Schools and small teaching labs want to teach machine vision on a robot that pupils build themselves. They need a two-wheeled AI vision robot car. It drives about a classroom floor or a large table, sees what lies ahead, and decides on board where to go. We sell it as a kit from a catalogue. Pupils assemble it with hand tools and do no soldering.

The course software fixes the computer: a Jetson Nano module on its 100 × 80 mm carrier. The carrier has M2.5 holes on 86 × 58 mm, a 40-pin header and a 5 V, 2 A micro-USB inlet. The computer gives off 5 W and comes without a cooler. Pupils must be able to read the robot's network address on the robot itself. They must also be able to plug in at least one more sensor on a 3.3 V I²C bus with four-pin JST SH plugs. Floors are level and hard.

| Target | Value |
|---|---|
| Volume | 2,000 a year |
| Size with all leads plugged in | at most 250 long, 140 wide, 170 mm high |
| Mass | at most 800 g |
| Speed on a level floor | at least 0.3 m/s |
| Supply and draw while driving | 5 V, 10 W |
| Running time | 3 h |
| Standing without tipping, facing any way | 10° slope |
| Camera's angle of view | at least 130° |
| Driving into a wall | 100 N rearward on the lens |
| Pushing a board onto the header | 50 N downward |
| Room temperature | 10 to 30 °C |
| Battery transport | UN 38.3 |
| Cost of parts without the computer | at most USD 90 |

# The design

Positions are in mm from the chassis centre, with x to the robot's left, y to the rear and z up from the floor.

**Stacking a wide battery and a wide computer**

1. **Battery.** Three hours at 10 W is 30 Wh. A 10 Ah power bank gives 10 × 3.7 × 0.85 = 31 Wh after conversion. It weighs 207 g, and a second one would take a 682 g robot to 889 g, over the limit. A finished bank can come with its transport approval, which a pack of our own would have to earn.

2. **Stack.** The bank is 127 × 69 × 15 and the carrier 100 × 80. Side by side they are at least 149 wide; end to end they are 207 long, and the plugs and lead loops behind add about 55. Both break the size limits, and a bank laid crosswise would push its plugs past the 140 width, so they go one above the other, with the heavy bank below.

3. **Two driven wheels and a ball caster.** Four driven wheels would steer by skidding, and four stalled motors would draw 4 × 1.25 = 5 A. One bank socket gives 3 A. Two motors draw 2.5 A.

4. **Chassis.** Two round plates, 100 across and 24 apart, hold the 22.5 high gearboxes between them. Flats 85 apart leave 4.8 to each tyre. The bank cannot go between the plates, because the motor brackets leave only 43.5 of width. It lies on the upper plate, on a 4 mm adhesive strip that lifts it over the 2.4 high screw heads. One plate design serves both levels, which serves the cost target.

5. **Three posts.** The bank slides in from the rear. Posts on both rear diagonals of the plate, 66 apart, would leave about 60 for a bank 69 wide. So there are two posts in front and one at the rear left, and the bank lies 8.5 to the right to clear it. The posts are 60.3 long. They leave 41 above the bank for the camera, the motor driver and the leads.

6. **Balance.** The centre of mass is estimated at 35 behind the axle, 3 to the right and 74 up. It lies 18.8 inside the line from right wheel to caster, so the robot tips at atan(18.8/74) = 14°. With the bank 35 further back that falls below 10°, so the bank goes right up to the front posts.

**Enough speed from a cheap drive**

7. **Gearmotor.** Rolling drag is taken as a tenth of the weight, 0.67 N, or 0.010 N m at each 62 mm wheel. A bought 48:1 gearmotor gives 0.02 N m rated and 0.067 stalled. It runs free at 160 rpm, or 0.52 m/s, and at about 0.44 m/s under drag. The same motor at 120:1 would run free at 0.21 m/s, too slow. Encoders are left out for cost.

8. **Bearings and bracket.** The output shaft runs in plain bores in the gearbox case. Each wheel normally carries about 1.7 N. Pushing a board onto the header puts about 39 N on the right wheel for a moment, and the acetal shaft is the piece to watch. A flat bracket carries each gearbox, with tabs in both plates. Its shoulders are 24.1 apart and the spacers 24 long, so the plates nip it.

9. **Wheel.** An ABS wheel pushes onto the shaft's flats and is kept by a centre screw. Its ribbed rubber tyre is stretched over a ridge on the rim.

**Hitting walls with the lens**

10. **Camera.** A 145° camera meets the view target. It looks 20° down from under the deck's front edge. The lens is the foremost point, about 13 ahead of the tyres, so nothing blocks the view but the lens meets the wall first. The push passes through an acrylic plate and two cheeks into the deck's edge. The camera plate spans 36: 100 × 36/4 over a 27 × 3 section gives 22 MPa, against about 70 for acrylic.

11. **Plate alloy.** Three posts share the push: 33 N × 60.3 = 2 N m at each foot. At the left front post only 18 mm of the 1.5 plate, between window and rim, carries that, so the stress is 6 × 2000/(18 × 1.5²) = 296 MPa. Even 6061-T6, which yields at about 275, would bend. The plates must become 2 mm thick, which gives 167 MPa; the model still has 1.5.

12. **Deck.** It is 3 mm clear acrylic. The display hangs under a rear tail, clear of the computer's plugs, and is read through the sheet. Metal would need a window there.

**Five watts without a fan**

13. A fan would take power from a full 10 W budget. A finned aluminium heat sink has about 0.015 m² of surface. At 7 W/m²K, 5 W warms it by about 48 K, to 78 °C in a 30 °C room. Fins that hot burn fingers within a second, so a slotted polycarbonate guard stands 4 above them and about 2 off their sides. Its slots are 5 wide, too narrow for a fingertip. Nylon screws hold it, since steel heads would get as hot as the sink. The processor still needs a test under it. The screws use the holes for a 40 mm fan, which fits on top with longer ones if a school wants it. A steel spring plate under the module draws the sink onto the processor.

**Two loads on one battery**

14. **Supply.** One bank socket feeds the computer (2 A) and the other the motor driver (up to 2.7 A). The bank gives 3 A at each and 4.8 A together. The driver's bridges carry 1.5 A steadily for each motor. Between 0.5 A at rated torque and 1.25 A stalled, a motor's line gives 0.34 A at point 7's drag, so two take 3.4 W. The driver's controller caps the two at 3.4 W together, which leaves 10 − 5 − 3.4 = 1.6 W for camera and radio.

15. **Leads.** A board on the 40-pin header has four I²C sockets: two for the driver and display, two free. Motor leads rise through the upper plate to keyed sockets, so pupils solder nothing. The camera ribbon runs under the deck and up its left edge. Two USB leads loop behind the bank.

**Making**

- Chassis plates and brackets: laser cut from one sheet, 2 mm thick instead of the model's 1.5, tumbled, anodised.
- Deck, cheeks, camera plate: laser cut from 3 mm acrylic, with relieved corners in the slots where deck and cheeks interlock, and glued together before packing.
- Spacers (brass) and posts (aluminium): turned from hexagon bar and tapped.
- Wheels and fin guard: injection moulded, with 1° of draft on the rim and on the guard's walls. The guard's side slots are open below, so its tool needs no slides. Tyres: compression moulded.
- Heat sink: extruded, sawn, drilled, tapped, anodised. Spring plate: laser cut.
- Three circuit boards: etched, placed, reflowed, with through-hole parts soldered afterwards.
- Table border: aluminium angle 40 × 40 × 3, sawn and deburred. The clamps grip its outward foot, so they stay below the bank when the robot reverses.
- Bought: gearmotors, caster, bank, computer, camera, leads, nylon standoffs, fasteners, border clamps.

**Assembly and service**

1. Screw spacers and caster to the lower plate. Bolt brackets to gearmotors and stand them in its slots.
2. Screw the posts to the upper plate while its underside is open, then close the chassis.
3. Fit tyres, wheels and centre screws.
4. Build up the deck with camera, display and driver. Screw the deck to the posts, and plug in the motors. Deck, cheeks and camera plate come ready glued, since pupils have only hand tools.
5. Mount the computer and screw the guard over its fins. Fit the ribbon and I²C board. Slide in the bank and plug in the leads.

The bank peels off to the rear. Removing a post means opening the chassis. The guard covers the module's two screws and comes off before them.

**Check**

| Target | Verdict |
|---|---|
| 2,000 a year | met: only the wheel, tyre, fin guard and heat sink section need shaped tools |
| Size | met: about 220 × 121 × 154 with lead loops and fin guard, within 250 × 140 × 170 |
| Mass | met: 682 g estimated, limit 800 |
| Speed | to be tested under the motor cap: about 0.44 m/s at 3.4 W |
| 5 V, 10 W | to be tested: 5 W for the computer and 3.4 W for the capped motors leave 1.6 W for camera and radio; uncapped, the motors take 5 W at rated torque and leave nothing |
| 3 h | to be tested: 3.1 h at 10 W |
| 10° slope | to be tested: 14° estimated |
| View | met: 145°, at least 130° asked |
| 100 N on lens | missed by point 11's sum: 296 MPa against a yield of 275; to be tested once the plates are 2 mm |
| 50 N on header | to be tested: deck and right wheel shaft |
| 10 to 30 °C | to be tested: sink about 78 °C, and hotter under its guard |
| UN 38.3 | open until the bank's certificate is in hand |
| Hand tools, address display, spare socket | met: no soldering, and the cheeks come glued to the deck; two sockets free |
| USD 90 | not costed, nor is the table border; the parts list must be priced for 2,000 a year |

Weak spots that stay open: the lens is the bumper. The caster will not climb a square 4 mm edge. Without encoders, speed varies with load. There is no main switch or stop button, and a switch in the motor driver's USB lead must be added; until then only a command timeout or pulling the motor lead stops the wheels. On a table that may be too late, and the robot falls on someone's foot. So the kit includes a table border 40 high, above the axle (31) and below the bank (48), at extra cost. It is clamped down along the table's edges, and the instructions allow no table run without it; a run into it at full speed must show that the robot doesn't pitch over. Braking above 9.81 × 35/74 = 4.6 m/s² lifts the caster, so the motors coast to a stop.

**Hot fins and table edges**

The guard is in the model below. The border, which is packed beside the robot, and the motor cap, which is software, are not. Nor is the controller chip on the driver board, which the cap and the command timeout need. The bank's UN 38.3 certificate, the thicker plates, the controller chip, the switch, the costing and every test in the table hold up release. So do two trials: the processor's heat under the guard and the full-speed run into the border.

design.py (build123d, millimetres) builds the pieces and their assembly, and ends with product, the parts list, where each made piece names the folder of its shop programs. Its other words: bodies: what moves as one, the first standing still; joins: how the copies of a body hold; joints: a tree, each at 0 in the pose drawn; flexible: thin and springy; couples: gears, screws, belts and cables; rolls: how it runs on the floor; cables: drawn only; order: each copy with the way it comes from, and how far; show: about six seconds of the product at work; slack: loose by nature, but captive; along: threaded on before the wire is fixed; yearly: how many are made in a year; spec: the ratings, loads, sizes and flows of such a product; drives: what moves each axis. Part 1 of 2:

FILE: design.py
"""Two-wheeled vision robot: a round two-plate chassis, a power bank, and a clear deck with camera and computer.

The front is toward -y, the wheel axis runs along x, and the origin is on the floor under the plates' centre.
"""
import functools
import math

from build123d import *


UP = (Align.CENTER, Align.CENTER, Align.MIN)
DOWN = (Align.CENTER, Align.CENTER, Align.MAX)
BEHIND = (Align.CENTER, Align.MAX, Align.MIN)
SIDES = (-1, 1)

# Threads
M3, M3_PITCH, M3_CLEAR = 3, 0.5, 3.2
M2, M2_PITCH, M2_CLEAR, M2_FREE = 2, 0.4, 2.2, 2.4
M2_5, M2_5_PITCH, M2_5_CLEAR, M2_5_FREE = 2.5, 0.45, 2.75, 2.9
UNC4, UNC4_PITCH, UNC4_CLEAR = 2.845, 0.635, 3.2  # #4-40 UNC
UNC4_SCREW_L, UNC4_HEAD = 6.35, (5.4, 2)
FOOT_SCREW_L, FOOT_WASHER = 7.9, (7, 0.6)  # under the tall posts, where the washer bridges the rim slot

# Wheel and tyre
TYRE_D, WHEEL_W = 62, 8
TREAD_RIBS, TREAD_GROOVE, TREAD_DEPTH, TYRE_EDGE = 180, 0.5, 0.4, 0.8
RIM_BORE, RIM_SEAT, RIM_RIDGE, RIDGE_W = 50.4, 53.8, 56.4, 2
TYRE_STRETCH = 1.6  # on the diameter, so that the tyre grips its seat
SPOKES, SPOKE_W, SPOKE_SLOT, SPOKE_SLOT_R = 5, 5.2, 2.2, (11.5, 23.7)
HUB_D, HUB_FACE, HUB_BACK, SPOKE_BACK = 19, 2.4, -0.8, -1.6
HUB_HOLE, HUB_HOLE_R, HUB_HOLE_ANGLE, HUB_POCKET = 2.6, 6.6, -16, 2
BOSS_D, BOSS_END = 8.6, -7.3
BORE_FLOOR, BORE_PLAY, WHEEL_SCREW_HOLE = -0.3, 0.15, 2.4
DRAFT, WEB_R, SPOKE_R = 1, 1, 0.5
WHEEL_ANGLE = {-1: 4, 1: -20}

# Gearmotor (TT size), along its own x with the shaft on z
BOX_NOSE, BOX_TAIL, BOX_W, BOX_T, BOX_WALL, BOX_R = 11.3, -25.7, 22.5, 18.8, 1.4, 4
BOX_MID = BOX_T / 2
NECK_END, NECK_T, HOOK_X = -37.7, 17, -32.5
MOUNT_X, MOUNT_PITCH = -20.5, 17.5
CASE_SCREW_AT = [(-23.2, side * 5.2) for side in SIDES]
SHAFT_D, SHAFT_FLAT, SHAFT_OUT, SHAFT_NECK = 5.4, 3.7, 9, 4
CAN_D, CAN_FLAT, CAN_WALL, CAN_END, CAP_END = 20.2, 15.1, 0.7, -46.5, -51.5
ROTOR_D, PIN_D, RUN_PLAY = 2, 2, 0.1
TAB_X, TAB_Y = -49.5, 5.4
STAKE_W, CAP_GROOVE, STRAP_W, STRAP_EYE = 2, 3.6, 8, (8.5, 10)
MODULE, BACKLASH = 0.5, 0.12
MOTOR_TEETH, CROWN_TEETH = 8, 24
FIRST_PINION, FIRST_WHEEL, FIRST_SHIFT = 9, 36, 0.4
PINION, GEAR, SHIFT = 15, 30, 0.15  # second and third spur stage
PIN_X = -MODULE * (PINION + GEAR) / 2
RATIO = CROWN_TEETH / MOTOR_TEETH * FIRST_WHEEL / FIRST_PINION * (GEAR / PINION) ** 2
MOTOR_RPM = 7700  # running free at 5 V

# Chassis
PLATE_D, PLATE_W, PLATE_T, PLATE_GAP, PLATE_CORNER = 100, 85, 1.5, 24, 2
AXLE_Z = TYRE_D / 2
LOWER_Z = AXLE_Z - PLATE_GAP / 2 - PLATE_T
UPPER_Z = AXLE_Z + PLATE_GAP / 2
UPPER_TOP = UPPER_Z + PLATE_T
BRACKET_X, BRACKET_Y, BRACKET_W, BRACKET_TAB, TAB_PLAY = 22.5, -4, 15, 5.2, 0.15
BRACKET_NIP, TAB_LEAD = 0.1, 0.5  # the shoulders are this much further apart than the spacers are long, so the plates bear on them
AXLE_Y = BRACKET_Y + MOUNT_X
BOX_X = BRACKET_X + PLATE_T / 2
WHEEL_Z = BOX_T + SHAFT_OUT - BORE_FLOOR
RIM_HOLE_R, RIM_SLOT_R, RIM_SLOT_FROM, RIM_SLOT_TO = 47, 46.3, 9, 33.5
SLOT_END = (RIM_SLOT_R * math.sin(math.radians(RIM_SLOT_TO)), RIM_SLOT_R * math.cos(math.radians(RIM_SLOT_TO)))
CORNER_HOLE = RIM_HOLE_R * math.sin(math.radians(45))
CENTRE_HOLE, WINDOW_AT, WINDOW, SERVO_HOLE, SERVO_PITCH = 15, (5, -31), (24, 12.3), 2, 28
CROSS_AT, CROSS_ALONG, CROSS_ACROSS = (16, 16.2), (5.3, 18), (15, 6)
PAIRED_HOLES = [(33, 12.5), (33, -12.5), (26.6, 16.2), (5.4, 16.2), (23.6, 8.4), (8.5, 8.4), (15, 0), (8, -20.4), (20, -20.4)]
SINGLE_HOLES = [(0, 40.3), (0, -40.3), (-23.4, 31.3), (25, 32)]
PLATE_SLOTS = [(0, 23, 20), (10, 32.8, 14.5), (-10, 32.8, 14.5), (0, -17, 10), (10, -12.6, 9.6), (-10, -12.6, 9.6)]  # x, y, length
STRAP_SLOTS = [(38.2, 3, 12.4), (26.6, 3.6, 7.6)]  # x, width, length
SPACER_AF, POST_AF, POST_L = 4.7, 6, 60.3
TAP_DEPTH, DRILL_DEPTH, END_CHAMFER = 7, 9, 0.3
SPACER_AT = [(0, -RIM_HOLE_R), *[(side * SLOT_END[0], SLOT_END[1]) for side in SIDES]]
POST_AT = [*[(side * SLOT_END[0], -SLOT_END[1]) for side in SIDES], (CORNER_HOLE, CORNER_HOLE)]
BALL_D, CUP_D, CUP_LIP, CUP_Z, CUP_BEVEL, CUP_TOP = 12, 14.4, 17, 4, 1, 13.5  # the ball meets a low edge before the lip does
CASTER_Y = RIM_HOLE_R

# Power bank
BANK_W, BANK_L, BANK_H, BANK_R, BANK_WALL = 69, 127, 15, 8, 1.2
BANK_FLAT, BANK_SIDE, BANK_CAP, BANK_WINDOW = 43, 9, 16, (32, 6, 8)  # the window's width, and its reach behind and before the seam
PAD_T, BANK_X, BANK_FRONT = 4, -8.5, -35
BANK_Z = UPPER_TOP + PAD_T + BANK_H / 2
BANK_INLET_Y = BANK_L / 2 - 12
BANK_PORT_X, BANK_BOARD_TOP = 17, -2.9
CELL = (50, 100, 5.9)

# Deck and camera mount
ACRYLIC_T, ACRYLIC_PLAY = 3, 0.3
RELIEF_R = 0.6  # in the corners of the slots, where acrylic would crack
DECK_Z = UPPER_TOP + POST_L
DECK_TOP = DECK_Z + ACRYLIC_T
DECK_X, DECK_W, DECK_FRONT, DECK_REAR, DECK_R = 1.5, 103, -50, 47, 4.5  # centred under the computer
TAIL_X, TAIL_W, TAIL_END = 13, 40, 78  # carries the display
NOTCH_Y, NOTCH_W, NOTCH_DEPTH = -6, 4.5, 8
SPARE_HOLES = [(DECK_X + side * 44.5, y) for side in SIDES for y in (-15, 6)]
DECK_SLOTS = [(35, -23, 5, 21), (-12, -24, 3, 16)]  # x, y, width, length
CHEEK_X, CHEEK_REAR, CHEEK_FOOT, CHEEK_TOP, CHEEK_LAP = 19.5, -36.5, 74.5, 114.5, -44
CAMERA_TILT, CAMERA_Y, CAMERA_Z, CAMERA_T = 20, -54.3, 89.4, 1
CAMERA_W, CAMERA_V = 25, (-15.5, 10)
CAMERA_HOLES = [(side * 10.5, v) for side in SIDES for v in (0, -12.5)]
LENS_V, LENS_D, LENS_L = -2.5, 12.6, 13.5
MOUNT_V, MOUNT_TABS, MOUNT_TAB_W = (-16, 11), (-8, 6), 6.5
RIBBON_W, RIBBON_T = 16, 0.25
STANDOFF_D, STANDOFF_L = 6, 10
DECK_SCREW_L, BOARD_SCREW_L = 8, 6  # they engage 5 and 4.4 of the standoff, and stay 0.6 apart

# Computer: sizes from the carrier's front right corner and its top face
PCB_T, PITCH, PIN, PIN_HOLE, PIN_BASE = 1.6, 2.54, 0.64, 1.0, 2.5
GRIP = 0.04  # a sprung contact is this much closer than the pin or plug that it holds
CARRIER, CARRIER_Y = (100, 80), -37.8
CARRIER_X = DECK_X - CARRIER[0] / 2
CARRIER_TOP = DECK_TOP + STANDOFF_L + PCB_T
CARRIER_HOLES = [(x, y) for x in (10, 96) for y in (4, 62)]  # Jetson Nano pattern, 86 x 58, for M2.5
STANDOFF_AT = [(CARRIER_X + x, CARRIER_Y + y) for x, y in CARRIER_HOLES]
HEADER_AT, HEADER_COLUMNS = (10, 33), 20
SMALL_HEADERS = [(4.4, 4.4, 2, 2, 9), (90.5, 7, 2, 4, 11), (98.4, 15.2, 1, 6, 8.5)]  # x, y, pins across, pins along, height
SOM, SOM_T, SOM_X, SOM_FRONT, SOM_Z = (69.6, 45), 1.2, 53.6, 1.5, 6.7
SOM_HOLES = [(side * 31.8, 3) for side in SIDES]
CARD_Y, CARD_DEPTH = 2.5, 11.5  # microSD, under the front edge of the module
CHIP, CHIP_T = 22, 1
ETHERNET_X, USB_X, VIDEO_X, JACK_X, POWER_X, PORT_Y = 23.5, (41, 57.7), 77.7, 93.5, 9, 81.5
USB_LEVELS, USB_SHELL, MICRO_SHELL, MICRO_Z = (4.2, 12.6), (12, 4.5), (6.85, 1.8), 1.3  # USB-A and micro-B
CSI_AT, CSI_H = (94, 30.5), 5.5

# Heat sink
SINK_L, SINK_W, SINK_H, SINK_BASE, SINK_Y = 59, 38.6, 17.6, 4.2, 20.6
SINK_WALL_Y, SINK_WALL, SINK_FLANGE = 12.7, 1.4, 1.7
FIN_T, FIN_PITCH, SIDE_FINS, SINK_R = 1.1, 6.6, (8.2, 12.8), 0.4
FAN_PITCH = 32  # 40 mm fan
FAN_HOLES = [(a * FAN_PITCH / 2, b * FAN_PITCH / 2) for a in SIDES for b in SIDES]  # tapped M3; they hold the guard
GUARD, GUARD_R, GUARD_WALL, GUARD_GAP, GUARD_SKIRT = (67, 48), 4, 2, 4, 15.6  # the gap is above the fins, and the skirt hangs below their tops
GUARD_SLOT, GUARD_SLOT_L, GUARD_PITCH, GUARD_FOOT, GUARD_SCREW_L = 5, 24, 8, 5.6, 8
SINK_HOLES = [(a * 20, b * 9.6) for a in SIDES for b in SIDES]
SINK_Z = SOM_Z + SOM_T + CHIP_T  # it lies on a film of thermal compound, which is not drawn
LEAF_T, LEAF_PAD, LEAF_ARM, LEAF_EYE = 0.5, 12, 4, 6
SLEEVE_D, SLEEVE_L, LEAF_PAD_T = 3.2, 3, 1.2  # the pad is 0.4 thicker than its gap: about 35 N on the processor
LEAF_GAP = SLEEVE_L - SOM_T - CHIP_T

# I2C board (Raspberry Pi pHAT outline)
HAT, HAT_R, HAT_HOLE, HAT_PITCH, HAT_SOCKET_H = (30, 65), 3, 2.75, (23, 58), 15
HAT_HOLES = [(a * HAT_PITCH[0] / 2, b * HAT_PITCH[1] / 2) for a in SIDES for b in SIDES] + [(-HAT_PITCH[0] / 2, b * 3.8) for b in SIDES]
HAT_HEADER_X = HAT_PITCH[0] / 2
HAT_PORTS = [(a * 4.6, b * (HAT[1] / 2 - 0.75), 90 - 90 * b) for b in (1, -1) for a in SIDES]  # x, y of the mouth, turn
SH_BODY, SH_MOUTH, SH_DEPTH, SH_CORES = (6, 4.25, 2.9), (4.6, 1.9), 3, (1.5, 0.5, -0.5, -1.5)  # JST SH, 4 ways

# Motor driver: screwed face down under the deck, with a keyed socket for each lead
DRIVER, DRIVER_AT = (48, 32), (-2, 29)
DRIVER_HOLES = [(a * 20.5, b * 12.5) for a in SIDES for b in SIDES]
DRIVER_PORT = (0.75 - DRIVER[0] / 2, 0, 90)  # I2C: x, y of the mouth, turn
INLET, INLET_AT = (8.94, 6.8, 3.16), (-12, 2.9 - DRIVER[1] / 2)  # USB Type-C, power only
INLET_LEG_X, INLET_LEG_Y, INLET_SLOT = 4.32, (3, -0.8), (1.2, 0.6)
C_MOUTH, C_DEPTH, C_TONGUE, C_SHELL, C_LENGTH = (8.34, 2.56), 6.2, (6.69, 4.45, 0.7), (8.25, 2.4), 6.65  # USB Type-C
PH_BODY, PH_MOUTH, PH_DEPTH, PH_PITCH, PH_PIN_Y, PH_HOLE = (5.9, 7.6, 4.8), (4.7, 3.2), 4.8, 2, 6.25, 0.75  # JST PH, 2 ways
PH_KEY, PH_GRIP = 1.2, 2
BRIDGE_X, BRIDGE_Y, BRIDGE_BODY, BRIDGE_PITCH = 8.5, -3, (5, 4.4, 1.1), 0.65  # HTSSOP-16
MOTOR_PORTS = [(BRIDGE_X + side * 3.6, DRIVER[1] / 2) for side in SIDES]

# Display: it hangs under the deck's tail, clear of the computer's ports, and is read through the acrylic
DISPLAY, DISPLAY_Y, DISPLAY_HOLES = (38, 30), 62, [(side * 14.5, 4) for side in SIDES]
DISPLAY_PORT, GLASS, GLASS_Y = (-DISPLAY[0] / 2 + 0.75, -6.5, 90), (18.5, 18.1, 1.45), 4.5
GLASS_TAIL_Y, GLASS_WAYS, GLASS_PITCH = -7.2, 16, 0.7


# ---------------------------------------------------------------- chassis

def make_chassis_plate():
    with BuildPart() as plate:
        with BuildSketch() as blank:
            Circle(PLATE_D / 2)
            Rectangle(PLATE_W, PLATE_D + 1, mode=Mode.INTERSECT)
            fillet([v for v in blank.vertices() if abs(v.Y) > 1], PLATE_CORNER)
        extrude(amount=PLATE_T)
        with BuildSketch():
            Circle(CENTRE_HOLE / 2)
            with Locations(WINDOW_AT):
                Rectangle(*WINDOW)
                with GridLocations(SERVO_PITCH + 1, 0, 2, 1):
                    Circle(SERVO_HOLE / 2)
            with Locations(*[(side * CROSS_AT[0], CROSS_AT[1]) for side in SIDES]):
                Rectangle(*CROSS_ALONG)
                Rectangle(*CROSS_ACROSS)
            for start in (90 + RIM_SLOT_FROM, 90 - RIM_SLOT_TO, 270 + RIM_SLOT_FROM, 270 - RIM_SLOT_TO):
                with BuildLine(mode=Mode.PRIVATE):
                    arc = CenterArc((0, 0), RIM_SLOT_R, start, RIM_SLOT_TO - RIM_SLOT_FROM)
                SlotArc(arc, M3_CLEAR)
            for x, y, length in PLATE_SLOTS:
                with Locations((x, y)):
                    SlotOverall(length, M3_CLEAR, rotation=90)
            for x, width, length in STRAP_SLOTS:
                with GridLocations(2 * x, 0, 2, 1):
                    RectangleRounded(width, length, 0.5)
            with Locations((0, BRACKET_Y)), GridLocations(2 * BRACKET_X, BRACKET_W - BRACKET_TAB, 2, 2):
                Rectangle(PLATE_T + TAB_PLAY, BRACKET_TAB + TAB_PLAY)
            with PolarLocations(RIM_HOLE_R, 2, 90):
                Circle(M3_CLEAR / 2)
            with PolarLocations(RIM_HOLE_R, 4, 45):
                Circle(M3_CLEAR / 2)
            with Locations(*SINGLE_HOLES, *[(side * x, y) for side in SIDES for x, y in PAIRED_HOLES]):
                Circle(M3_CLEAR / 2)
        extrude(amount=PLATE_T, mode=Mode.SUBTRACT)
    return plate.part


def make_motor_bracket():
    """Its tabs enter the plates' slots, and the plates nip the shoulders between the tabs.

    The wheel's load keeps the tabs flat on the slots' walls with 26 N mm, against 19 N mm from the rated push."""
    height, shoulders = PLATE_GAP + 2 * PLATE_T, PLATE_GAP + BRACKET_NIP
    with BuildPart() as bracket:
        with BuildSketch() as outline:
            Rectangle(BRACKET_W, height)
            with GridLocations(0, shoulders + PLATE_T, 1, 2):
                Rectangle(BRACKET_W - 2 * BRACKET_TAB, PLATE_T, mode=Mode.SUBTRACT)
            chamfer([v for v in outline.vertices() if abs(v.Y) > height / 2 - 0.01], TAB_LEAD)
            with GridLocations(0, MOUNT_PITCH, 1, 2):
                Circle(M3_CLEAR / 2, mode=Mode.SUBTRACT)
        extrude(amount=PLATE_T)
    return bracket.part


def hexagon_pillar(across, length, thread, pitch):
    """Hexagon bar, chamfered, with a tapped blind hole in each end."""
    corner, core = across / 2 / math.cos(math.radians(30)), round(thread - pitch, 1)
    point = core / 2 / math.tan(math.radians(59))
    with BuildPart() as pillar:
        with BuildSketch():
            RegularPolygon(across / 2, 6, major_radius=False)
        extrude(amount=length)
        for end in (Plane.XZ, Plane((0, 0, length), (1, 0, 0), (0, 1, 0))):
            with BuildSketch(end):
                Polygon((0, 0), (thread / 2 + 0.15, 0), (thread / 2, 0.15), (thread / 2, TAP_DEPTH), (core / 2, TAP_DEPTH), (core / 2, DRILL_DEPTH), (0, DRILL_DEPTH + point), align=None)
                Polygon((corner - END_CHAMFER, 0), (corner + 1, 0), (corner + 1, END_CHAMFER + 1), align=None)
            revolve(axis=Axis.Z, mode=Mode.SUBTRACT)
    return pillar.part


def make_chassis_spacer():
    return hexagon_pillar(SPACER_AF, PLATE_GAP, M3, M3_PITCH)


def make_tall_post():
    return hexagon_pillar(POST_AF, POST_L, UNC4, UNC4_PITCH)


def polar(radius, angle):
    return radius * math.cos(math.radians(angle)), radius * math.sin(math.radians(angle))


def lean(height):
    """How far a moulded wall leans in over this height."""
    return abs(height) * math.tan(math.radians(DRAFT))


def make_wheel():
    """Parted on z = 0; the outer face is toward +z."""
    half, ridge, bore, seat = WHEEL_W / 2, RIDGE_W / 2, RIM_BORE / 2, RIM_SEAT / 2
    with BuildPart() as wheel:
        with BuildSketch(Plane.XY.offset(SPOKE_BACK)) as web:
            Circle(seat - 0.4)
            Circle(bore + 0.2, mode=Mode.SUBTRACT)
            Circle(HUB_D / 2)
            with PolarLocations(0, SPOKES):
                Rectangle(bore + 0.6, SPOKE_W, align=(Align.MIN, Align.CENTER))
            fillet([v for v in web.vertices() if math.hypot(v.X, v.Y) < bore + 0.5], WEB_R)
            with PolarLocations(sum(SPOKE_SLOT_R) / 2, SPOKES):
                SlotOverall(SPOKE_SLOT_R[1] - SPOKE_SLOT_R[0], SPOKE_SLOT, mode=Mode.SUBTRACT)
        extrude(amount=HUB_FACE - SPOKE_BACK)
        fillet([edge for wire in wheel.faces().sort_by(Axis.Z)[-1].inner_wires() for edge in wire.edges()], SPOKE_R)
        with BuildSketch(Plane.XZ):
            Polygon((bore, 0), (RIM_RIDGE / 2, 0), (RIM_RIDGE / 2 - lean(ridge), ridge), (seat, ridge), (seat - lean(half - ridge), half), (bore + lean(half), half), align=None)
            mirror(about=Plane.XZ)
        revolve(axis=Axis.Z)
        with Locations((0, 0, HUB_BACK)):
            Cylinder(HUB_D / 2 - 1.3, 2, align=DOWN, mode=Mode.SUBTRACT)
            Cone(BOSS_D / 2 - lean(BOSS_END), BOSS_D / 2, HUB_BACK - BOSS_END, align=DOWN)
        fillet(wheel.edges().filter_by(GeomType.CIRCLE).filter_by_position(Axis.Z, HUB_BACK - 0.01, HUB_BACK + 0.01), WEB_R / 2)
        with BuildSketch(Plane.XY.offset(BORE_FLOOR)) as seat_for_shaft:  # TT motor shaft, 5.4 with flats 3.7 apart
            Circle((SHAFT_D + BORE_PLAY) / 2)
            Rectangle(SHAFT_FLAT + BORE_PLAY, SHAFT_D + 1, mode=Mode.INTERSECT)
        extrude(amount=BOSS_END - BORE_FLOOR, mode=Mode.SUBTRACT)
        chamfer(wheel.faces().sort_by(Axis.Z)[0].inner_wires()[0].edges(), 0.4)
        Cylinder(WHEEL_SCREW_HOLE / 2, WHEEL_W, mode=Mode.SUBTRACT)
        with PolarLocations(HUB_HOLE_R, 2, HUB_HOLE_ANGLE):
            Cylinder(HUB_HOLE / 2, WHEEL_W, mode=Mode.SUBTRACT)
        with PolarLocations(HUB_HOLE_R, 2, HUB_HOLE_ANGLE + 90):
            Cylinder(HUB_POCKET / 2, WHEEL_W, align=DOWN, mode=Mode.SUBTRACT)
    return wheel.part


def make_tyre():
    half = WHEEL_W / 2
    seat, groove, tread = (RIM_SEAT - TYRE_STRETCH) / 2, (RIM_RIDGE - TYRE_STRETCH) / 2, TYRE_D / 2
    root, gap = tread - TREAD_DEPTH, math.degrees(TREAD_GROOVE / tread) / 2
    rib = [(root, gap / 2), (tread, gap), (tread, 360 / TREAD_RIBS - gap), (root, 360 / TREAD_RIBS - gap / 2)]
    with BuildPart() as tyre:
        with BuildSketch():
            Polygon(*[polar(r, 360 * k / TREAD_RIBS + angle) for k in range(TREAD_RIBS) for r, angle in rib], align=None)
        extrude(amount=half - TYRE_EDGE, both=True)
        with BuildSketch(Plane.XZ):  # side walls
            Polygon((0, half - TYRE_EDGE), (root - 0.05, half - TYRE_EDGE), (root - 0.5, half), (0, half), align=None)
            mirror(about=Plane.XZ)
        revolve(axis=Axis.Z)
        Cylinder(seat, WHEEL_W, mode=Mode.SUBTRACT)
        chamfer(tyre.edges().filter_by(GeomType.CIRCLE).group_by(SortBy.RADIUS)[0], TYRE_STRETCH / 2)
        Cylinder(groove, RIDGE_W, mode=Mode.SUBTRACT)
    return tyre.part


def make_caster_cup():
    with BuildPart() as cup:
        with BuildSketch(Plane.XZ):
            lip = CUP_Z + CUP_BEVEL
            Polygon((0, CUP_Z), (BALL_D / 2, CUP_Z), (CUP_LIP / 2, lip), (CUP_LIP / 2, lip + 0.8), (CUP_D / 2 + 0.3, lip + 1.8), (CUP_D / 2, CUP_TOP - 1), (CUP_D / 2 - 1, CUP_TOP), (0, CUP_TOP), align=None)
        revolve(axis=Axis.Z)
        with Locations((0, 0, BALL_D / 2)):
            Sphere(BALL_D / 2 + 0.05, mode=Mode.SUBTRACT)
    return cup.part


def make_caster_stem():
    with BuildPart() as stem:
        with BuildSketch():
            RegularPolygon(SPACER_AF / 2, 6, major_radius=False)
        extrude(amount=CUP_TOP - LOWER_Z)
        Cylinder(M3 / 2, 6, align=UP)
    return stem.part


def make_caster_ball():
    with BuildPart() as ball:
        Sphere(BALL_D / 2)
    return ball.part


# ---------------------------------------------------------------- gearmotor

@functools.cache
def spur_outline(teeth, shift):
    """Involute teeth of 20 degrees, the first along +x."""
    pitch = MODULE * teeth / 2
    base, tip, root = pitch * math.cos(math.radians(20)), pitch + MODULE * (1 + min(shift, 0.25)), pitch - MODULE * (1.25 - shift)
    involute = lambda r: math.tan(math.acos(min(base / r, 1))) - math.acos(min(base / r, 1))
    half = (math.pi / 2 + 2 * shift * math.tan(math.radians(20)) - BACKLASH / 2 / MODULE) / teeth + involute(pitch)
    low = max(base, root + 0.1)
    point = lambda r, k, way: polar(r, 360 * k / teeth + way * math.degrees(half - involute(r)))
    edges = []
    for k in range(teeth):
        land = [point(low, k, 1), point(root, k, 1), point(root, k + 1, -1), point(low, k + 1, -1)]
        edges += [Edge.make_three_point_arc(*[point(r, k, way) for r in (low, (low + tip) / 2, tip)]) for way in SIDES]
        edges += [Edge.make_line(point(tip, k, -1), point(tip, k, 1)), *[Edge.make_line(a, b) for a, b in zip(land, land[1:])]]
    return Face(Wire(edges))


def motor_axis(x):
    """A plane across the motor's axis, looking toward the gearbox's nose."""
    return Plane((x, 0, BOX_MID), (0, 1, 0), (1, 0, 0))


def can_outline(inset):
    with BuildSketch() as outline:
        Circle(CAN_D / 2 - inset)
        Rectangle(CAN_D + 5, CAN_FLAT - 2 * inset, mode=Mode.INTERSECT)
    return outline.sketch


@functools.cache
def gearbox_case():
    with BuildPart() as case:
        with Locations(((BOX_NOSE + BOX_TAIL) / 2, 0, 0)):
            Box(BOX_NOSE - BOX_TAIL, BOX_W, BOX_T, align=UP)
        fillet(case.edges().filter_by(Axis.Z).group_by(Axis.X)[-1], BOX_R)
        fillet(case.faces().sort_by(Axis.Z)[0].edges() + case.faces().sort_by(Axis.Z)[-1].edges(), 0.5)
        with BuildSketch(Plane.XY.offset(BOX_WALL)) as room:
            with Locations(((BOX_NOSE + BOX_TAIL) / 2, 0)):
                RectangleRounded(BOX_NOSE - BOX_TAIL - 2 * BOX_WALL, BOX_W - 2 * BOX_WALL, BOX_R - BOX_WALL)
            with Locations((MOUNT_X, 0)), GridLocations(0, MOUNT_PITCH, 1, 2):
                Circle(2.7, mode=Mode.SUBTRACT)
            with Locations(*[(x - 0.5, y * 1.2) for x, y in CASE_SCREW_AT]):
                RectangleRounded(5, 6, 1.5, mode=Mode.SUBTRACT)
        extrude(amount=BOX_T - 2 * BOX_WALL, mode=Mode.SUBTRACT)
        with BuildSketch(motor_axis(BOX_TAIL)):  # neck round the motor
            Circle(BOX_W / 2 - 0.1)
            Rectangle(BOX_W, NECK_T, mode=Mode.INTERSECT)
            add(can_outline(0), mode=Mode.SUBTRACT)
        extrude(amount=NECK_END - BOX_TAIL)
        with Locations(motor_axis(BOX_TAIL)):
            Cylinder(3.1, 2 * BOX_WALL + 1, mode=Mode.SUBTRACT)
        with Locations((HOOK_X, 0, BOX_MID)), Locations(*[(0, 0, side * (NECK_T / 2 + 1)) for side in SIDES]):
            Box(2, 4, 2)  # hooks for the strap
        with Locations((BOX_NOSE + 2.5, 0, BOX_MID)):  # front lug
            Box(5, 5.2, 2.8)
            Cylinder(1.2, 3, mode=Mode.SUBTRACT)
        with Locations((PIN_X, 0, BOX_T)):
            Cylinder(2, 1.6, align=UP)  # locating peg
        with Locations((PIN_X, 0, BOX_MID)):
            Cylinder(PIN_D / 2, BOX_T - 1.2, mode=Mode.SUBTRACT)
        Cylinder((SHAFT_D + RUN_PLAY) / 2, BOX_T, align=UP, mode=Mode.SUBTRACT)
        with Locations((MOUNT_X, 0)), GridLocations(0, MOUNT_PITCH, 1, 2):
            Cylinder(M3_CLEAR / 2, BOX_T, align=UP, mode=Mode.SUBTRACT)
        with Locations(*[(x, y, BOX_T) for x, y in CASE_SCREW_AT]):
            CounterBoreHole(0.85, 1.6, 5, 14)
    return case.part


def make_gearbox_inner_half():
    with BuildPart() as half:
        add(gearbox_case())
        split(bisect_by=Plane.XY.offset(BOX_MID), keep=Keep.BOTTOM)
    return half.part


def make_gearbox_outer_half():
    with BuildPart() as half:
        add(gearbox_case())
        split(bisect_by=Plane.XY.offset(BOX_MID), keep=Keep.TOP)
    return half.part


def make_gear_pin():
    with BuildPart() as pin:
        Cylinder(PIN_D / 2, BOX_T - 1.2)
    return pin.part


def make_motor_pinion():
    with BuildPart() as pinion:
        extrude(motor_axis(PIN_X - MODULE * CROWN_TEETH / 2 + 0.6) * spur_outline(MOTOR_TEETH, 0), amount=-4, dir=(1, 0, 0))
        with Locations(motor_axis(PIN_X)):
            Cylinder(ROTOR_D / 2, 30, mode=Mode.SUBTRACT)
    return pinion.part


def make_crown_gear():
    """Face teeth for the motor's pinion, and below them the first spur pinion."""
    pitch, root, tip = MODULE * CROWN_TEETH / 2, BOX_MID - 2.65, BOX_MID - 1.6
    with BuildPart(mode=Mode.PRIVATE) as tooth:
        for radius, at_root, at_tip in ((pitch, 1.1, 0.34), (pitch + 0.9, 1.45, 0.1)):
            with BuildSketch(Plane.YZ.offset(radius)):
                Polygon((-at_root / 2, root), (at_root / 2, root), (at_tip / 2, tip), (-at_tip / 2, tip), align=None)
        loft()
    with BuildPart() as gear:
        extrude(Plane.XY.offset(BOX_WALL + 0.1) * spur_outline(FIRST_PINION, FIRST_SHIFT), amount=root - BOX_WALL - 1, dir=(0, 0, 1))
        with Locations((0, 0, root)):
            Cylinder(pitch + 1, 1.2, align=DOWN)
            Cylinder(2, 12.2 - root, align=UP)
        with PolarLocations(0, CROWN_TEETH):
            add(tooth.part)
        Cylinder((PIN_D + RUN_PLAY) / 2, BOX_T, align=UP, mode=Mode.SUBTRACT)
    return gear.part


def make_second_gear():
    """Runs loose on the output shaft."""
    with BuildPart() as gear:
        extrude(Plane.XY.offset(2.7) * spur_outline(FIRST_WHEEL, -FIRST_SHIFT), amount=2.4, dir=(0, 0, 1))
        with Locations((0, 0, 5)):
            Cylinder(3.1, 7, align=UP)
        extrude(Plane.XY.offset(12) * spur_outline(PINION, SHIFT), amount=2.5, dir=(0, 0, 1))
        Cylinder((SHAFT_NECK + RUN_PLAY) / 2, BOX_T, align=UP, mode=Mode.SUBTRACT)
    return gear.part


def make_third_gear():
    with BuildPart() as gear:
        extrude(Plane.XY.offset(12.3) * spur_outline(GEAR, -SHIFT), amount=2.1, dir=(0, 0, 1))
        extrude(Plane.XY.offset(14.4) * spur_outline(PINION, SHIFT), amount=2.9, dir=(0, 0, 1))
        Cylinder((PIN_D + RUN_PLAY) / 2, BOX_T, align=UP, mode=Mode.SUBTRACT)
    return gear.part


def make_output_shaft():
    with BuildPart() as shaft:
        with BuildSketch(Plane.XY.offset(BOX_MID)):
            Circle(SHAFT_D / 2)
            Rectangle(SHAFT_FLAT, SHAFT_D + 1, mode=Mode.INTERSECT)
        extrude(amount=BOX_MID + SHAFT_OUT, both=True)
        with Locations((0, 0, BOX_MID)):
            Cylinder(SHAFT_D / 2, BOX_T + 1)
        with BuildSketch(Plane.XY.offset(2.5)):
            Circle(SHAFT_D)
            Circle(SHAFT_NECK / 2, mode=Mode.SUBTRACT)
        extrude(amount=12.2, mode=Mode.SUBTRACT)
        extrude(Plane.XY.offset(14.7) * spur_outline(GEAR, -SHIFT), amount=2.6, dir=(0, 0, 1))
        with Locations((0, 0, BOX_T + SHAFT_OUT), (0, 0, -SHAFT_OUT)):
            Cylinder(0.85, 15, mode=Mode.SUBTRACT)  # pilot for the wheel's screw
    return shaft.part


def make_motor_can():
    with BuildPart() as can:
        extrude(motor_axis(BOX_TAIL) * can_outline(0), amount=CAN_END - BOX_TAIL)
        extrude(motor_axis(BOX_TAIL - CAN_WALL) * can_outline(CAN_WALL), amount=CAN_END - BOX_TAIL, mode=Mode.SUBTRACT)
        with Locations(motor_axis(BOX_TAIL)):
            Cylinder(3.1, 1.6, align=UP)  # front bush
            Cylinder((ROTOR_D + RUN_PLAY / 2) / 2, 6, mode=Mode.SUBTRACT)
        with Locations((CAN_END, 0, BOX_MID)), GridLocations(0, CAN_D, 1, 2), Locations(*[(0, 0, side * (STAKE_W + 0.8) / 2) for side in SIDES]):
            Box(4, 3, 0.8, mode=Mode.SUBTRACT)  # notches beside the tabs that hold the end cap
    return can.part


def make_motor_magnets():
    with BuildPart() as magnets:
        with BuildSketch(motor_axis(-29)):
            Circle(CAN_D / 2 - CAN_WALL)
            Circle(6.7, mode=Mode.SUBTRACT)
            Rectangle(CAN_D, 11.5, mode=Mode.INTERSECT)
        extrude(amount=-13)
    return magnets.part


def make_motor_end_cap():
    with BuildPart() as cap:
        extrude(motor_axis(CAN_END) * can_outline(0), amount=CAP_END - CAN_END)
        fillet(cap.faces().sort_by(Axis.X)[0].edges(), 1)
        extrude(motor_axis(CAN_END) * can_outline(1.2), amount=CAP_END - CAN_END + 1.2, mode=Mode.SUBTRACT)
        with Locations(motor_axis(CAP_END)):
            Cylinder(4.8, 2, align=DOWN)  # rear bush
            Cylinder((ROTOR_D + RUN_PLAY / 2) / 2, 6, mode=Mode.SUBTRACT)
        with Locations((CAP_END - 2, 2.8, BOX_MID)):
            Box(1.6, 1, 5, mode=Mode.SUBTRACT)  # polarity slot
        with Locations((CAN_END, 0, BOX_MID)), GridLocations(0, CAN_D, 1, 2):
            Box(12, 1.2, CAP_GROOVE, mode=Mode.SUBTRACT)  # grooves for the can's tabs
        with Locations((TAB_X, 0, 2)), GridLocations(0, 2 * TAB_Y, 1, 2):
            Box(1.6, 0.3, 5, mode=Mode.SUBTRACT)
    return cap.part


def make_motor_brushes():
    """Two leaves, from the solder tabs to the commutator."""
    with BuildPart() as brushes:
        with BuildSketch(Plane.YZ.offset(TAB_X)):
            Polygon((TAB_Y - 0.15, -0.2), (TAB_Y + 0.15, -0.2), (TAB_Y + 0.15, 5), (2.12, 8), (2.12, 11), (1.82, 11), (1.82, 7.85), (TAB_Y - 0.15, 4.85), align=None)
            mirror(about=Plane.YZ)
        extrude(amount=0.8, both=True)
    return brushes.part


def make_motor_rotor():
    """Shaft and three-pole laminated core."""
    with BuildPart() as rotor:
        with BuildSketch(motor_axis(-31)):
            Circle(6.4)
            Circle(5.5, mode=Mode.SUBTRACT)
            with PolarLocations(6, 3, 60):
                Rectangle(3, 2, mode=Mode.SUBTRACT)
            with PolarLocations(3, 3):
                Rectangle(6, 1.8)
        extrude(amount=-9)
        with Locations(motor_axis(PIN_X - MODULE * CROWN_TEETH / 2 + 0.6)):
            Cylinder(ROTOR_D / 2, 38.5, align=DOWN)
    return rotor.part


def make_motor_winding():
    """Three coils and the commutator."""
    with BuildPart() as winding:
        with Locations(motor_axis(-35.5)), PolarLocations(3.4, 3):
            Box(2.8, 4.8, 13)
            Box(3, 1.8, 9, mode=Mode.SUBTRACT)
        with Locations(motor_axis(-44)):
            Cylinder(1.8, 6.2, align=DOWN)
            Cylinder(ROTOR_D / 2, 6.2, align=DOWN, mode=Mode.SUBTRACT)
    return winding.part


def make_motor_strap():
    front, back, thick = HOOK_X + 3.5, CAP_END, 0.8
    with BuildPart() as strap:
        with BuildSketch(Plane.XZ):
            with Locations((back - thick, BOX_MID)):
                RectangleRounded(40, NECK_T + 2 * thick, 2.2, align=(Align.MIN, Align.CENTER))
            with Locations((back, BOX_MID)):
                RectangleRounded(45, NECK_T, 1.4, align=(Align.MIN, Align.CENTER), mode=Mode.SUBTRACT)
            with Locations((front, BOX_MID)):
                Rectangle(30, 30, align=(Align.MIN, Align.CENTER), mode=Mode.SUBTRACT)
        extrude(amount=STRAP_W / 2, both=True)
        with BuildSketch(*[Plane.XY.offset(z) for z in (BOX_MID - NECK_T / 2 - thick, BOX_MID + NECK_T / 2)]), Locations((front, 0)):
            RectangleRounded(*STRAP_EYE, 1, align=(Align.MAX, Align.CENTER))
        extrude(amount=thick)
        with Locations(motor_axis(back)):
            Cylinder(6.5, thick, align=DOWN)
            Cylinder(4.9, thick, align=DOWN, mode=Mode.SUBTRACT)
        with Locations((HOOK_X - 0.5, 0, BOX_MID)):
            Box(3, 4.4, 30, mode=Mode.SUBTRACT)
    return strap.part


# ---------------------------------------------------------------- power bank

@functools.cache
def bank_body(inset):
    """Crowned across its width, with round corners in plan."""
    top, edge = BANK_H / 2 - inset, BANK_SIDE / 2 - inset
    with BuildPart() as body:
        with BuildSketch(Plane.XZ):
            with BuildLine():
                Line((0, top), (BANK_FLAT / 2, top))
                TangentArc((BANK_FLAT / 2, top), (BANK_W / 2 + 0.5, edge), tangent=(1, 0))
                Polyline((BANK_W / 2 + 0.5, edge), (BANK_W / 2 + 0.5, 0), (0, 0), (0, top))
            make_face()
            mirror(about=Plane.YZ)
            mirror(about=Plane.XZ)
        extrude(amount=BANK_L, both=True)
        extrude(bank_plan(inset), amount=BANK_H, both=True, mode=Mode.INTERSECT)
    return body.part


def bank_plan(inset):
    with BuildSketch() as plan:
        RectangleRounded(BANK_W - 2 * inset, BANK_L - 2 * inset, BANK_R - inset)
    return plan.sketch


def make_bank_frame():
    with BuildPart() as frame:
        add(bank_body(0))
        chamfer([e for e in frame.edges() if abs(e.center().Z) > 4 and not bank_plan(0.5).face().is_inside((e.center().X, e.center().Y, 0))], 0.5)
        extrude(bank_plan(BANK_WALL), amount=BANK_H, both=True, mode=Mode.SUBTRACT)
        with Locations((0, BANK_L / 2, 0)), GridLocations(2 * BANK_PORT_X, 0, 2, 1):
            Box(USB_SHELL[0] + 1.2, 4, USB_SHELL[1] + 1.3, mode=Mode.SUBTRACT)
        with Locations((-BANK_W / 2, BANK_INLET_Y, BANK_BOARD_TOP + MICRO_Z)):
            Box(4, 7.6, 2.8, mode=Mode.SUBTRACT)  # charging inlet
        with BuildSketch(Plane.YZ.offset(BANK_W / 2 - 0.3)) as flute:
            with Locations((-5.5, 0)):
                SlotOverall(96, 2.4)
        extrude(amount=1, mode=Mode.SUBTRACT)
        extrude(flute.sketch.moved(Location((-BANK_W + 0.6, 0, 0))), amount=-1, mode=Mode.SUBTRACT)
    return frame.part


def make_bank_cover():
    with BuildPart() as cover:
        add(bank_body(0))
        extrude(bank_plan(BANK_WALL), amount=BANK_H, mode=Mode.INTERSECT)
        add(bank_body(BANK_WALL), mode=Mode.SUBTRACT)
        with BuildPart(mode=Mode.SUBTRACT):  # seam and sunk window of the charge display
            with Locations((0, BANK_L / 2 - BANK_CAP, 0)):
                Box(BANK_W, 0.4, BANK_H, align=UP)
            with BuildSketch(), Locations((0, BANK_L / 2 - BANK_CAP)):
                Polygon((-BANK_WINDOW[0] / 2, 0), (0, -BANK_WINDOW[2]), (BANK_WINDOW[0] / 2, 0), (0, BANK_WINDOW[1]), align=None)
            extrude(amount=BANK_H)
            add(bank_body(0.3), mode=Mode.SUBTRACT)
    return cover.part


def make_bank_cells():
    """Two pouches of 5 Ah, taped together."""
    with BuildPart() as cells:
        with BuildSketch(Plane.XZ), Locations((0, CELL[2])), GridLocations(0, CELL[2], 1, 2):
            RectangleRounded(CELL[0], CELL[2], 2.9)
        extrude(amount=CELL[1] / 2, both=True)
    return cells.part


def make_bank_board():
    """Charger, protection and 5 V converter."""
    with BuildPart() as board:
        with BuildSketch(Plane.XY.offset(BANK_BOARD_TOP)):
            add(bank_plan(BANK_WALL))
            with Locations((0, BANK_L / 2)):
                Rectangle(BANK_W, 44, mode=Mode.INTERSECT)
        extrude(amount=-0.8)
        with Locations((0, BANK_L / 2 - 10, BANK_BOARD_TOP)):
            Box(10, 10, 4, align=UP)  # inductor
            with Locations((0, -8.5), (-12, -8.5), (14, -8.5)):
                Box(5, 4, 1.5, align=UP)  # converter and protection chips
    return board.part


def make_bank_socket():
    """USB-A; the mouth is on y = 0."""
    with BuildPart() as socket:
        Box(USB_SHELL[0] + 1.2, 14, USB_SHELL[1] + 1.3, align=(Align.CENTER, Align.MAX, Align.CENTER))
        Box(USB_SHELL[0] - GRIP, 19, USB_SHELL[1] - GRIP, mode=Mode.SUBTRACT)
    return socket.part


def make_bank_pad():
    """Two interlocking adhesive strips, pressed together."""
    with BuildPart() as pad:
        Box(25, 56, PAD_T, align=UP)
    return pad.part


# ---------------------------------------------------------------- deck and camera

CAMERA = Plane((0, CAMERA_Y, CAMERA_Z), (1, 0, 0), (0, -math.cos(math.radians(CAMERA_TILT)), -math.sin(math.radians(CAMERA_TILT))))
HANGERS_AT = [(TAIL_X + x, DISPLAY_Y + y) for x, y in DISPLAY_HOLES] + [(DRIVER_AT[0] + x, DRIVER_AT[1] - y) for x, y in DRIVER_HOLES]


def make_deck():
    with BuildPart() as deck:
        with BuildSketch() as outline:
            with Locations((DECK_X, DECK_FRONT)):
                Rectangle(DECK_W, DECK_REAR - DECK_FRONT, align=(Align.CENTER, Align.MIN))
            with Locations((TAIL_X, DECK_FRONT)):
                Rectangle(TAIL_W, TAIL_END - DECK_FRONT, align=(Align.CENTER, Align.MIN))
            fillet(outline.vertices(), DECK_R)
            with Locations((DECK_X, NOTCH_Y)), GridLocations(DECK_W, 0, 2, 1):
                RectangleRounded(2 * NOTCH_DEPTH, NOTCH_W, 1.5, mode=Mode.SUBTRACT)
            with Locations((0, DECK_FRONT)), GridLocations(2 * CHEEK_X, 0, 2, 1):
                Rectangle(ACRYLIC_T + ACRYLIC_PLAY, 2 * (CHEEK_LAP - DECK_FRONT), mode=Mode.SUBTRACT)
                with Locations((0, CHEEK_LAP - DECK_FRONT)), GridLocations(ACRYLIC_T + ACRYLIC_PLAY, 0, 2, 1):
                    Circle(RELIEF_R, mode=Mode.SUBTRACT)
            for x, y, width, length in DECK_SLOTS:
                with Locations((x, y)):
                    SlotOverall(length, width, rotation=90, mode=Mode.SUBTRACT)
            with Locations(*POST_AT, *SPARE_HOLES):
                Circle(UNC4_CLEAR / 2, mode=Mode.SUBTRACT)
            with Locations(*STANDOFF_AT, *HANGERS_AT):
                Circle(M2_5_FREE / 2, mode=Mode.SUBTRACT)
        extrude(amount=ACRYLIC_T)
    return deck.part


def make_camera_cheek():
    """Drawn in the robot's y and z; it hooks over the deck's front edge."""
    tilt = math.radians(CAMERA_TILT)
    face = lambda v: (CAMERA_Y + CAMERA_T * math.cos(tilt) - v * math.sin(tilt), CAMERA_Z + CAMERA_T * math.sin(tilt) + v * math.cos(tilt))
    at_height = lambda z: face((z - face(0)[1]) / math.cos(tilt))
    foot, knee = at_height(CHEEK_FOOT), at_height(DECK_Z + 1)
    with BuildPart() as cheek:
        with BuildSketch() as outline:
            Polygon(foot, (CHEEK_REAR, CHEEK_FOOT), (CHEEK_REAR, CHEEK_TOP), (knee[0] + 1.5, CHEEK_TOP), knee, align=None)
            for corner, radius in ((foot, 1), ((CHEEK_REAR, CHEEK_FOOT), 4), ((CHEEK_REAR, CHEEK_TOP), 2.5), ((knee[0] + 1.5, CHEEK_TOP), 5), (knee, 6)):
                fillet(outline.vertices().sort_by_distance((*corner, 0))[0], radius)
            with Locations((CHEEK_LAP, DECK_Z + ACRYLIC_T / 2)):
                Rectangle(20, ACRYLIC_T + ACRYLIC_PLAY, align=(Align.MIN, Align.CENTER), mode=Mode.SUBTRACT)
                with GridLocations(0, ACRYLIC_T + ACRYLIC_PLAY, 1, 2):
                    Circle(RELIEF_R, mode=Mode.SUBTRACT)
            with Locations(*[face(v) for v in MOUNT_TABS]):
                Rectangle(2 * ACRYLIC_T, MOUNT_TAB_W + ACRYLIC_PLAY, rotation=CAMERA_TILT, mode=Mode.SUBTRACT)
        extrude(amount=ACRYLIC_T)
    return cheek.part


def make_camera_plate():
    with BuildPart() as plate:
        with BuildSketch():
            with Locations((0, sum(MOUNT_V) / 2)):
                Rectangle(2 * CHEEK_X - ACRYLIC_T, MOUNT_V[1] - MOUNT_V[0])
            with Locations(*[(0, v) for v in MOUNT_TABS]):
                Rectangle(2 * CHEEK_X + ACRYLIC_T, MOUNT_TAB_W)
            with Locations(*CAMERA_HOLES):
                Circle(M2_CLEAR / 2, mode=Mode.SUBTRACT)
        extrude(amount=ACRYLIC_T)
    return plate.part


def make_camera_board():
    with BuildPart() as board:
        with BuildSketch():
            with Locations((0, sum(CAMERA_V) / 2)):
                RectangleRounded(CAMERA_W, CAMERA_V[1] - CAMERA_V[0], 1.5)
            with Locations(*CAMERA_HOLES):
                Circle(M2_CLEAR / 2, mode=Mode.SUBTRACT)
        extrude(amount=-CAMERA_T)
    return board.part


def make_camera_chips():
    with BuildPart() as chips:
        with Locations((-9.5, 6.5), (10.3, 6), (-9.5, -6.5), (9.5, -6)):
            Box(2, 2.4, 0.8, align=UP)
        with Locations((-5.5, 7), (7, 5.5), (-6, -12.5), (6, -12.5)), GridLocations(1.3, 1.6, 2, 2):
            Box(0.6, 1, 0.5, align=UP)
    return chips.part


def make_lens_barrel():
    with BuildPart() as barrel:
        Box(12, 12, 3.2, align=UP)
        with BuildSketch():
            SlotOverall(19, 4, rotation=90)
            with Locations((0, 6)):
                Rectangle(12, 8, align=(Align.CENTER, Align.MIN), mode=Mode.SUBTRACT)
        extrude(amount=2)
        with BuildSketch(Plane.XZ):
            r = LENS_D / 2
            Polygon((0, 3), (r - 0.9, 3), (r - 0.9, 8.6), (r, 9), (r, LENS_L - 0.4), (r - 0.4, LENS_L), (r - 1, LENS_L), (r - 1, LENS_L - 0.6), (r - 1.3, LENS_L - 0.6), (r - 1.3, LENS_L - 0.2), (r - 1.7, LENS_L - 0.2), (4, LENS_L - 0.9), (0, LENS_L - 0.9), align=None)
        revolve(axis=Axis.Z)
        with Locations((0, 0, 3.2)), GridLocations(9.6, 9.6, 2, 2):
            Cylinder(0.6, 1.6, mode=Mode.SUBTRACT)  # pilot holes in the holder's corners
    return barrel.part


def make_lens_glass():
    with BuildPart() as glass:
        with BuildSketch(Plane.XZ):
            with BuildLine():
                Polyline((0, 1.2), (0, 0), (3.8, 0))
                TangentArc((0, 1.2), (3.8, 0), tangent=(1, 0))
            make_face()
        revolve(axis=Axis.Z)
    return glass.part


def make_camera_ribbon():
    """Over the camera plate, back under the deck, folded toward the left edge, up past the carrier and down into its socket."""
    run, curl_r, fold_r, bend_r, arch_r, arch_z = DECK_Z - 0.8, 3, 0.8, 4, 5.2, CARRIER_TOP + 9.5
    socket = Vector(CARRIER_X + CSI_AT[0], CARRIER_Y + CSI_AT[1], CARRIER_TOP + 2)
    across, crease, along = Vector(RIBBON_W / 2, 0, 0), Vector(RIBBON_W / 2, 12, 0), Vector(0, RIBBON_W / 2, 0)
    start = CAMERA.from_local_coords((0, CAMERA_V[1], -RIBBON_T / 2))
    rise = (run - curl_r + curl_r * CAMERA.z_dir.Z - start.Z) / CAMERA.y_dir.Z

    def turn(centre, radius, normal, width, angle):
        normals = [normal.rotate(Axis((0, 0, 0), width), angle * k / 8) for k in range(9)]
        return [(centre + n * radius, width, n) for n in normals]

    stations = [  # middle, half width, face normal
        (start, across, CAMERA.z_dir),
        *turn(start + CAMERA.y_dir * rise - CAMERA.z_dir * curl_r, curl_r, CAMERA.z_dir, across, -90 - CAMERA_TILT),
        *turn(Vector(0, -28, run - fold_r), fold_r, Vector(0, 0, 1), crease, -180),
        *turn(Vector(socket.X + 2 * arch_r - bend_r, socket.Y, run - 2 * fold_r + bend_r), bend_r, Vector(0, 0, -1), along, -90),
        *turn(Vector(socket.X + arch_r, socket.Y, arch_z), arch_r, Vector(1, 0, 0), along, -180),
        (socket, along, Vector(-1, 0, 0)),
    ]
    with BuildPart() as ribbon:
        loft([Face(Wire.make_polygon([middle + width * a + normal * (b * RIBBON_T / 2) for a, b in ((-1, -1), (1, -1), (1, 1), (-1, 1))])) for middle, width, normal in stations], ruled=True)
    return ribbon.part


def make_standoff():
    with BuildPart() as standoff:
        Cylinder(STANDOFF_D / 2, STANDOFF_L, align=UP)
        chamfer(standoff.edges().filter_by(GeomType.CIRCLE), 0.3)
        Cylinder(M2_5 / 2, STANDOFF_L, align=UP, mode=Mode.SUBTRACT)
    return standoff.part


# ---------------------------------------------------------------- computer

def make_carrier_board():
    with BuildPart() as board:
        with BuildSketch():
            with Locations((CARRIER[0] / 2, CARRIER[1] / 2)):
                RectangleRounded(*CARRIER, 0.5)
            with Locations(*CARRIER_HOLES):
                Circle(M2_5_CLEAR / 2, mode=Mode.SUBTRACT)
        extrude(amount=-PCB_T)
    return board.part


def make_carrier_plastics():
    """Module socket, camera socket, power jack, header bases and chips."""
    with BuildPart() as parts:
        with Locations((SOM_X, SOM_FRONT + SOM[1], 0)):
            Box(SOM[0] + 4, 7, SOM_Z + 2.5, align=UP)  # SO-DIMM, 260 ways
            with Locations((0, 0, SOM_Z)):
                Box(SOM[0], 8, SOM_T, align=BEHIND, mode=Mode.SUBTRACT)
        with Locations(CSI_AT):
            Box(4.2, RIBBON_W + 5.5, CSI_H, align=UP)  # 15 ways at 1.0
            with Locations((0, 0, 2)):
                Box(RIBBON_T - GRIP, RIBBON_W, CSI_H, align=UP, mode=Mode.SUBTRACT)
        with Locations((JACK_X, PORT_Y - 0.5, 0)):
            Box(9, 14, 7, align=BEHIND)
            Box(9, 3.4, 11, align=BEHIND)
            with Locations((0, -7, 6.5)):
                Cylinder(4, 14, rotation=(90, 0, 0))
            with Locations((0, 0, 6.5)):
                Cylinder(3.1, 20, rotation=(90, 0, 0), mode=Mode.SUBTRACT)
        for x, y, across, along, _ in [(*HEADER_AT, 2, HEADER_COLUMNS, 0), *SMALL_HEADERS]:
            with Locations((x, y)):
                Box(across * PITCH, along * PITCH, PIN_BASE, align=UP)
                with GridLocations(PITCH, PITCH, across, along):
                    Box(PIN - GRIP, PIN - GRIP, PIN_BASE, align=UP, mode=Mode.SUBTRACT)
        with Locations((50, 3.6), (60, 4), (71, 4.5), (35, 8), (24, 55), (42, 57), (62, 57), (80, 56)):
            Box(4, 4, 1.1, align=UP)
        with Locations((30, 2.6), (39, 2.4), (44.5, 2.6), (65.5, 2.4), (77, 3)), GridLocations(1.4, 1.8, 3, 2):
            Box(0.8, 1.2, 0.6, align=UP)
        with Locations((25.6, 6.5), (40.5, 7), (55.5, 7.5), (65.5, 7.5), (79.5, 7.5), (55, 2.2)), GridLocations(1.1, 1.6, 3, 2):
            Box(0.5, 1, 0.5, align=UP)
        with Locations((45.5, 6.5)):
            Box(3.2, 2.5, 0.8, align=UP)  # crystal
    return parts.part


def make_carrier_pins():
    with BuildPart() as pins:
        for x, y, across, along, height in [(*HEADER_AT, 2, HEADER_COLUMNS, 8.5), *SMALL_HEADERS]:
            with BuildSketch(), Locations((x, y)), GridLocations(PITCH, PITCH, across, along):
                Rectangle(PIN, PIN)
            extrude(amount=height)
    return pins.part

def make_ethernet_jack():
    """RJ45; the mouth is on y = 0."""
    with BuildPart() as jack:
        Box(16, 21.3, 13.5, align=BEHIND)
        fillet(jack.edges().filter_by(Axis.Y).group_by(Axis.Z)[-1], 0.4)
        with Locations((0, 0, 4)):
            Box(11.9, 14, 7, align=BEHIND, mode=Mode.SUBTRACT)
        with Locations((0, 0, 1.2)):
            Box(4.2, 10, 3, align=BEHIND, mode=Mode.SUBTRACT)
        with Locations((0, -21.3, 13.5)):  # the shell's folded back, its slits and its stakes
            with GridLocations(7, 0, 2, 1):
                Box(1.8, 1, 1, mode=Mode.SUBTRACT)
            with Locations((0, 0, -6.5)), GridLocations(2.4, 0, 3, 1):
                Box(0.9, 0.6, 0.9, mode=Mode.SUBTRACT)
        with Locations((0, -18.3, 6.5)), GridLocations(16, 0, 2, 1):
            Box(0.5, 0.3, 12.6, mode=Mode.SUBTRACT)
    return jack.part


def make_usb_stack():
    with BuildPart() as stack:
        Box(13.3, 17.5, 15.6, align=BEHIND)
        fillet(stack.edges().filter_by(Axis.Y).group_by(Axis.Z)[-1], 0.5)
        with Locations((0, 0, 15.4)):
            Box(11.5, 0.5, 0.8, align=BEHIND)  # lip
        with Locations(*[(0, 0, z) for z in USB_LEVELS]):
            Box(USB_SHELL[0] - GRIP, 19, USB_SHELL[1] - GRIP, mode=Mode.SUBTRACT)
        with BuildSketch(Plane.XY.offset(15.6)):  # springs and stakes in the shell
            with Locations((0, -6.5)), GridLocations(6, 0, 2, 1):
                Rectangle(2.6, 7.5)
                with Locations((0, -0.5)):
                    Rectangle(1.6, 7.5, mode=Mode.SUBTRACT)
            with Locations((0, -14)), GridLocations(5, 0, 2, 1):
                Rectangle(2.2, 1)
        extrude(amount=-0.3, mode=Mode.SUBTRACT)
        with Locations((0, -6, USB_LEVELS[1])), GridLocations(13.3, 0, 2, 1):
            Box(0.6, 6, 2.2, mode=Mode.SUBTRACT)
    return stack.part


def make_video_stack():
    """DisplayPort above HDMI."""
    with BuildPart() as stack:
        Box(17, 17, 18, align=BEHIND)
        fillet(stack.edges().filter_by(Axis.Y).group_by(Axis.Z)[-1], 0.7)
        with Locations((0, 0, 17.8)), GridLocations(9, 0, 2, 1):
            Box(5, 0.5, 1.2, align=BEHIND)  # earthing fingers
        with Locations((0, 0, 12.4)):
            Box(16, 9, 4.7, align=BEHIND, mode=Mode.SUBTRACT)
        with Locations((0, 0, 1.5)):
            Box(14, 9, 4.5, align=BEHIND, mode=Mode.SUBTRACT)
        with BuildSketch(Plane.XY.offset(18)):
            with Locations((0, -4.5)), GridLocations(2.8, 0, 4, 1):
                Rectangle(0.7, 5)
            with Locations((0, -11)), GridLocations(8.5, 0, 2, 1):
                Circle(0.7)
            with Locations((0, -5)), GridLocations(13, 0, 2, 1):
                Rectangle(1.2, 1.8)
        extrude(amount=-0.3, mode=Mode.SUBTRACT)
        with Locations((0, -5.5, 14.7)), GridLocations(17, 0, 2, 1):
            Box(0.5, 6, 2.2, mode=Mode.SUBTRACT)
    return stack.part


def make_micro_socket():
    """Micro-B; the mouth is on y = 0."""
    with BuildPart() as socket:
        Box(7.5, 5.2, 2 * MICRO_Z, align=BEHIND)
        with Locations((0, 0, MICRO_Z)):
            Box(MICRO_SHELL[0] - GRIP, 9, MICRO_SHELL[1] - GRIP, mode=Mode.SUBTRACT)
    return socket.part


def make_module_post():
    with BuildPart() as post:
        with BuildSketch():
            RegularPolygon(2, 6, major_radius=False, rotation=30)
            Circle(M2 / 2, mode=Mode.SUBTRACT)
        extrude(amount=SOM_Z)
    return post.part


def make_module_board():
    with BuildPart() as board:
        with BuildSketch():
            Rectangle(*SOM, align=(Align.CENTER, Align.MIN))
            with Locations(*SOM_HOLES):
                Circle(M2_CLEAR / 2, mode=Mode.SUBTRACT)
            with Locations((0, SINK_Y)), Locations(*SINK_HOLES):
                Circle((SLEEVE_D + RUN_PLAY) / 2, mode=Mode.SUBTRACT)
        extrude(amount=SOM_T)
        with Locations((0, SINK_Y, SOM_T)), GridLocations(37, 0, 2, 1):
            Box(10, 14, CHIP_T - 0.2, align=UP)  # memory
        with Locations((-17, 0.9, SOM_T)), GridLocations(3, 0, 5, 1):
            Box(2, 1.2, 0.7, align=UP)  # capacitors along the front edge
        with Locations((0, 13, SOM_T)), GridLocations(2 * SOM_HOLES[1][0], 3, 2, 4):
            Box(2, 1.2, 0.7, align=UP)
    return board.part


def make_processor():
    with BuildPart() as chip:
        Box(CHIP, CHIP, CHIP_T, align=UP)
    return chip.part


def make_card_holder():
    with BuildPart() as holder:
        Box(12.4, 12, 1.5, align=(Align.CENTER, Align.MIN, Align.MAX))
        with Locations((0, 0, -0.3)):
            Box(11 - GRIP, CARD_DEPTH, 0.8, align=(Align.CENTER, Align.MIN, Align.MAX), mode=Mode.SUBTRACT)
    return holder.part


def make_memory_card():
    with BuildPart() as card:
        Box(11, 15, 0.8, align=(Align.CENTER, Align.MAX, Align.MAX))
    return card.part


def sink_section():
    """Across the extrusion: three upright fins between two flanged walls, each with two side fins."""
    edge, wall = SINK_W / 2, SINK_WALL_Y - SINK_WALL / 2
    with BuildSketch() as section:
        Rectangle(SINK_W, SINK_BASE, align=(Align.CENTER, Align.MIN))
        with GridLocations(FIN_PITCH, 0, 3, 1):
            Rectangle(FIN_T, SINK_H, align=(Align.CENTER, Align.MIN))
        with GridLocations(2 * SINK_WALL_Y, 0, 2, 1):
            Rectangle(SINK_WALL, SINK_H, align=(Align.CENTER, Align.MIN))
        for z, thick in [(SINK_H - SINK_FLANGE / 2, SINK_FLANGE), *[(z, FIN_T) for z in SIDE_FINS]]:
            with Locations((0, z)), GridLocations(edge + wall, 0, 2, 1):
                Rectangle(edge - wall, thick)
        with Locations((0, SINK_BASE - 1.2)), GridLocations(SINK_W, 0, 2, 1):
            Circle(0.45, mode=Mode.SUBTRACT)  # bead line along the foot
        fillet([v for v in section.vertices() if not SINK_BASE - 2 < v.Y < SINK_BASE - 0.5], SINK_R)
    return section.sketch


def make_heat_sink():
    with BuildPart() as sink:
        extrude(Plane.YZ * sink_section(), amount=SINK_L / 2, both=True)
        with Locations((0, 0, SINK_H)), GridLocations(FAN_PITCH, FAN_PITCH, 2, 2):
            Cylinder(M3 / 2, SINK_FLANGE + 1, align=DOWN, mode=Mode.SUBTRACT)
        with Locations(*SINK_HOLES):
            Cylinder(M2 / 2, SINK_BASE + 1, align=UP, mode=Mode.SUBTRACT)
    return sink.part
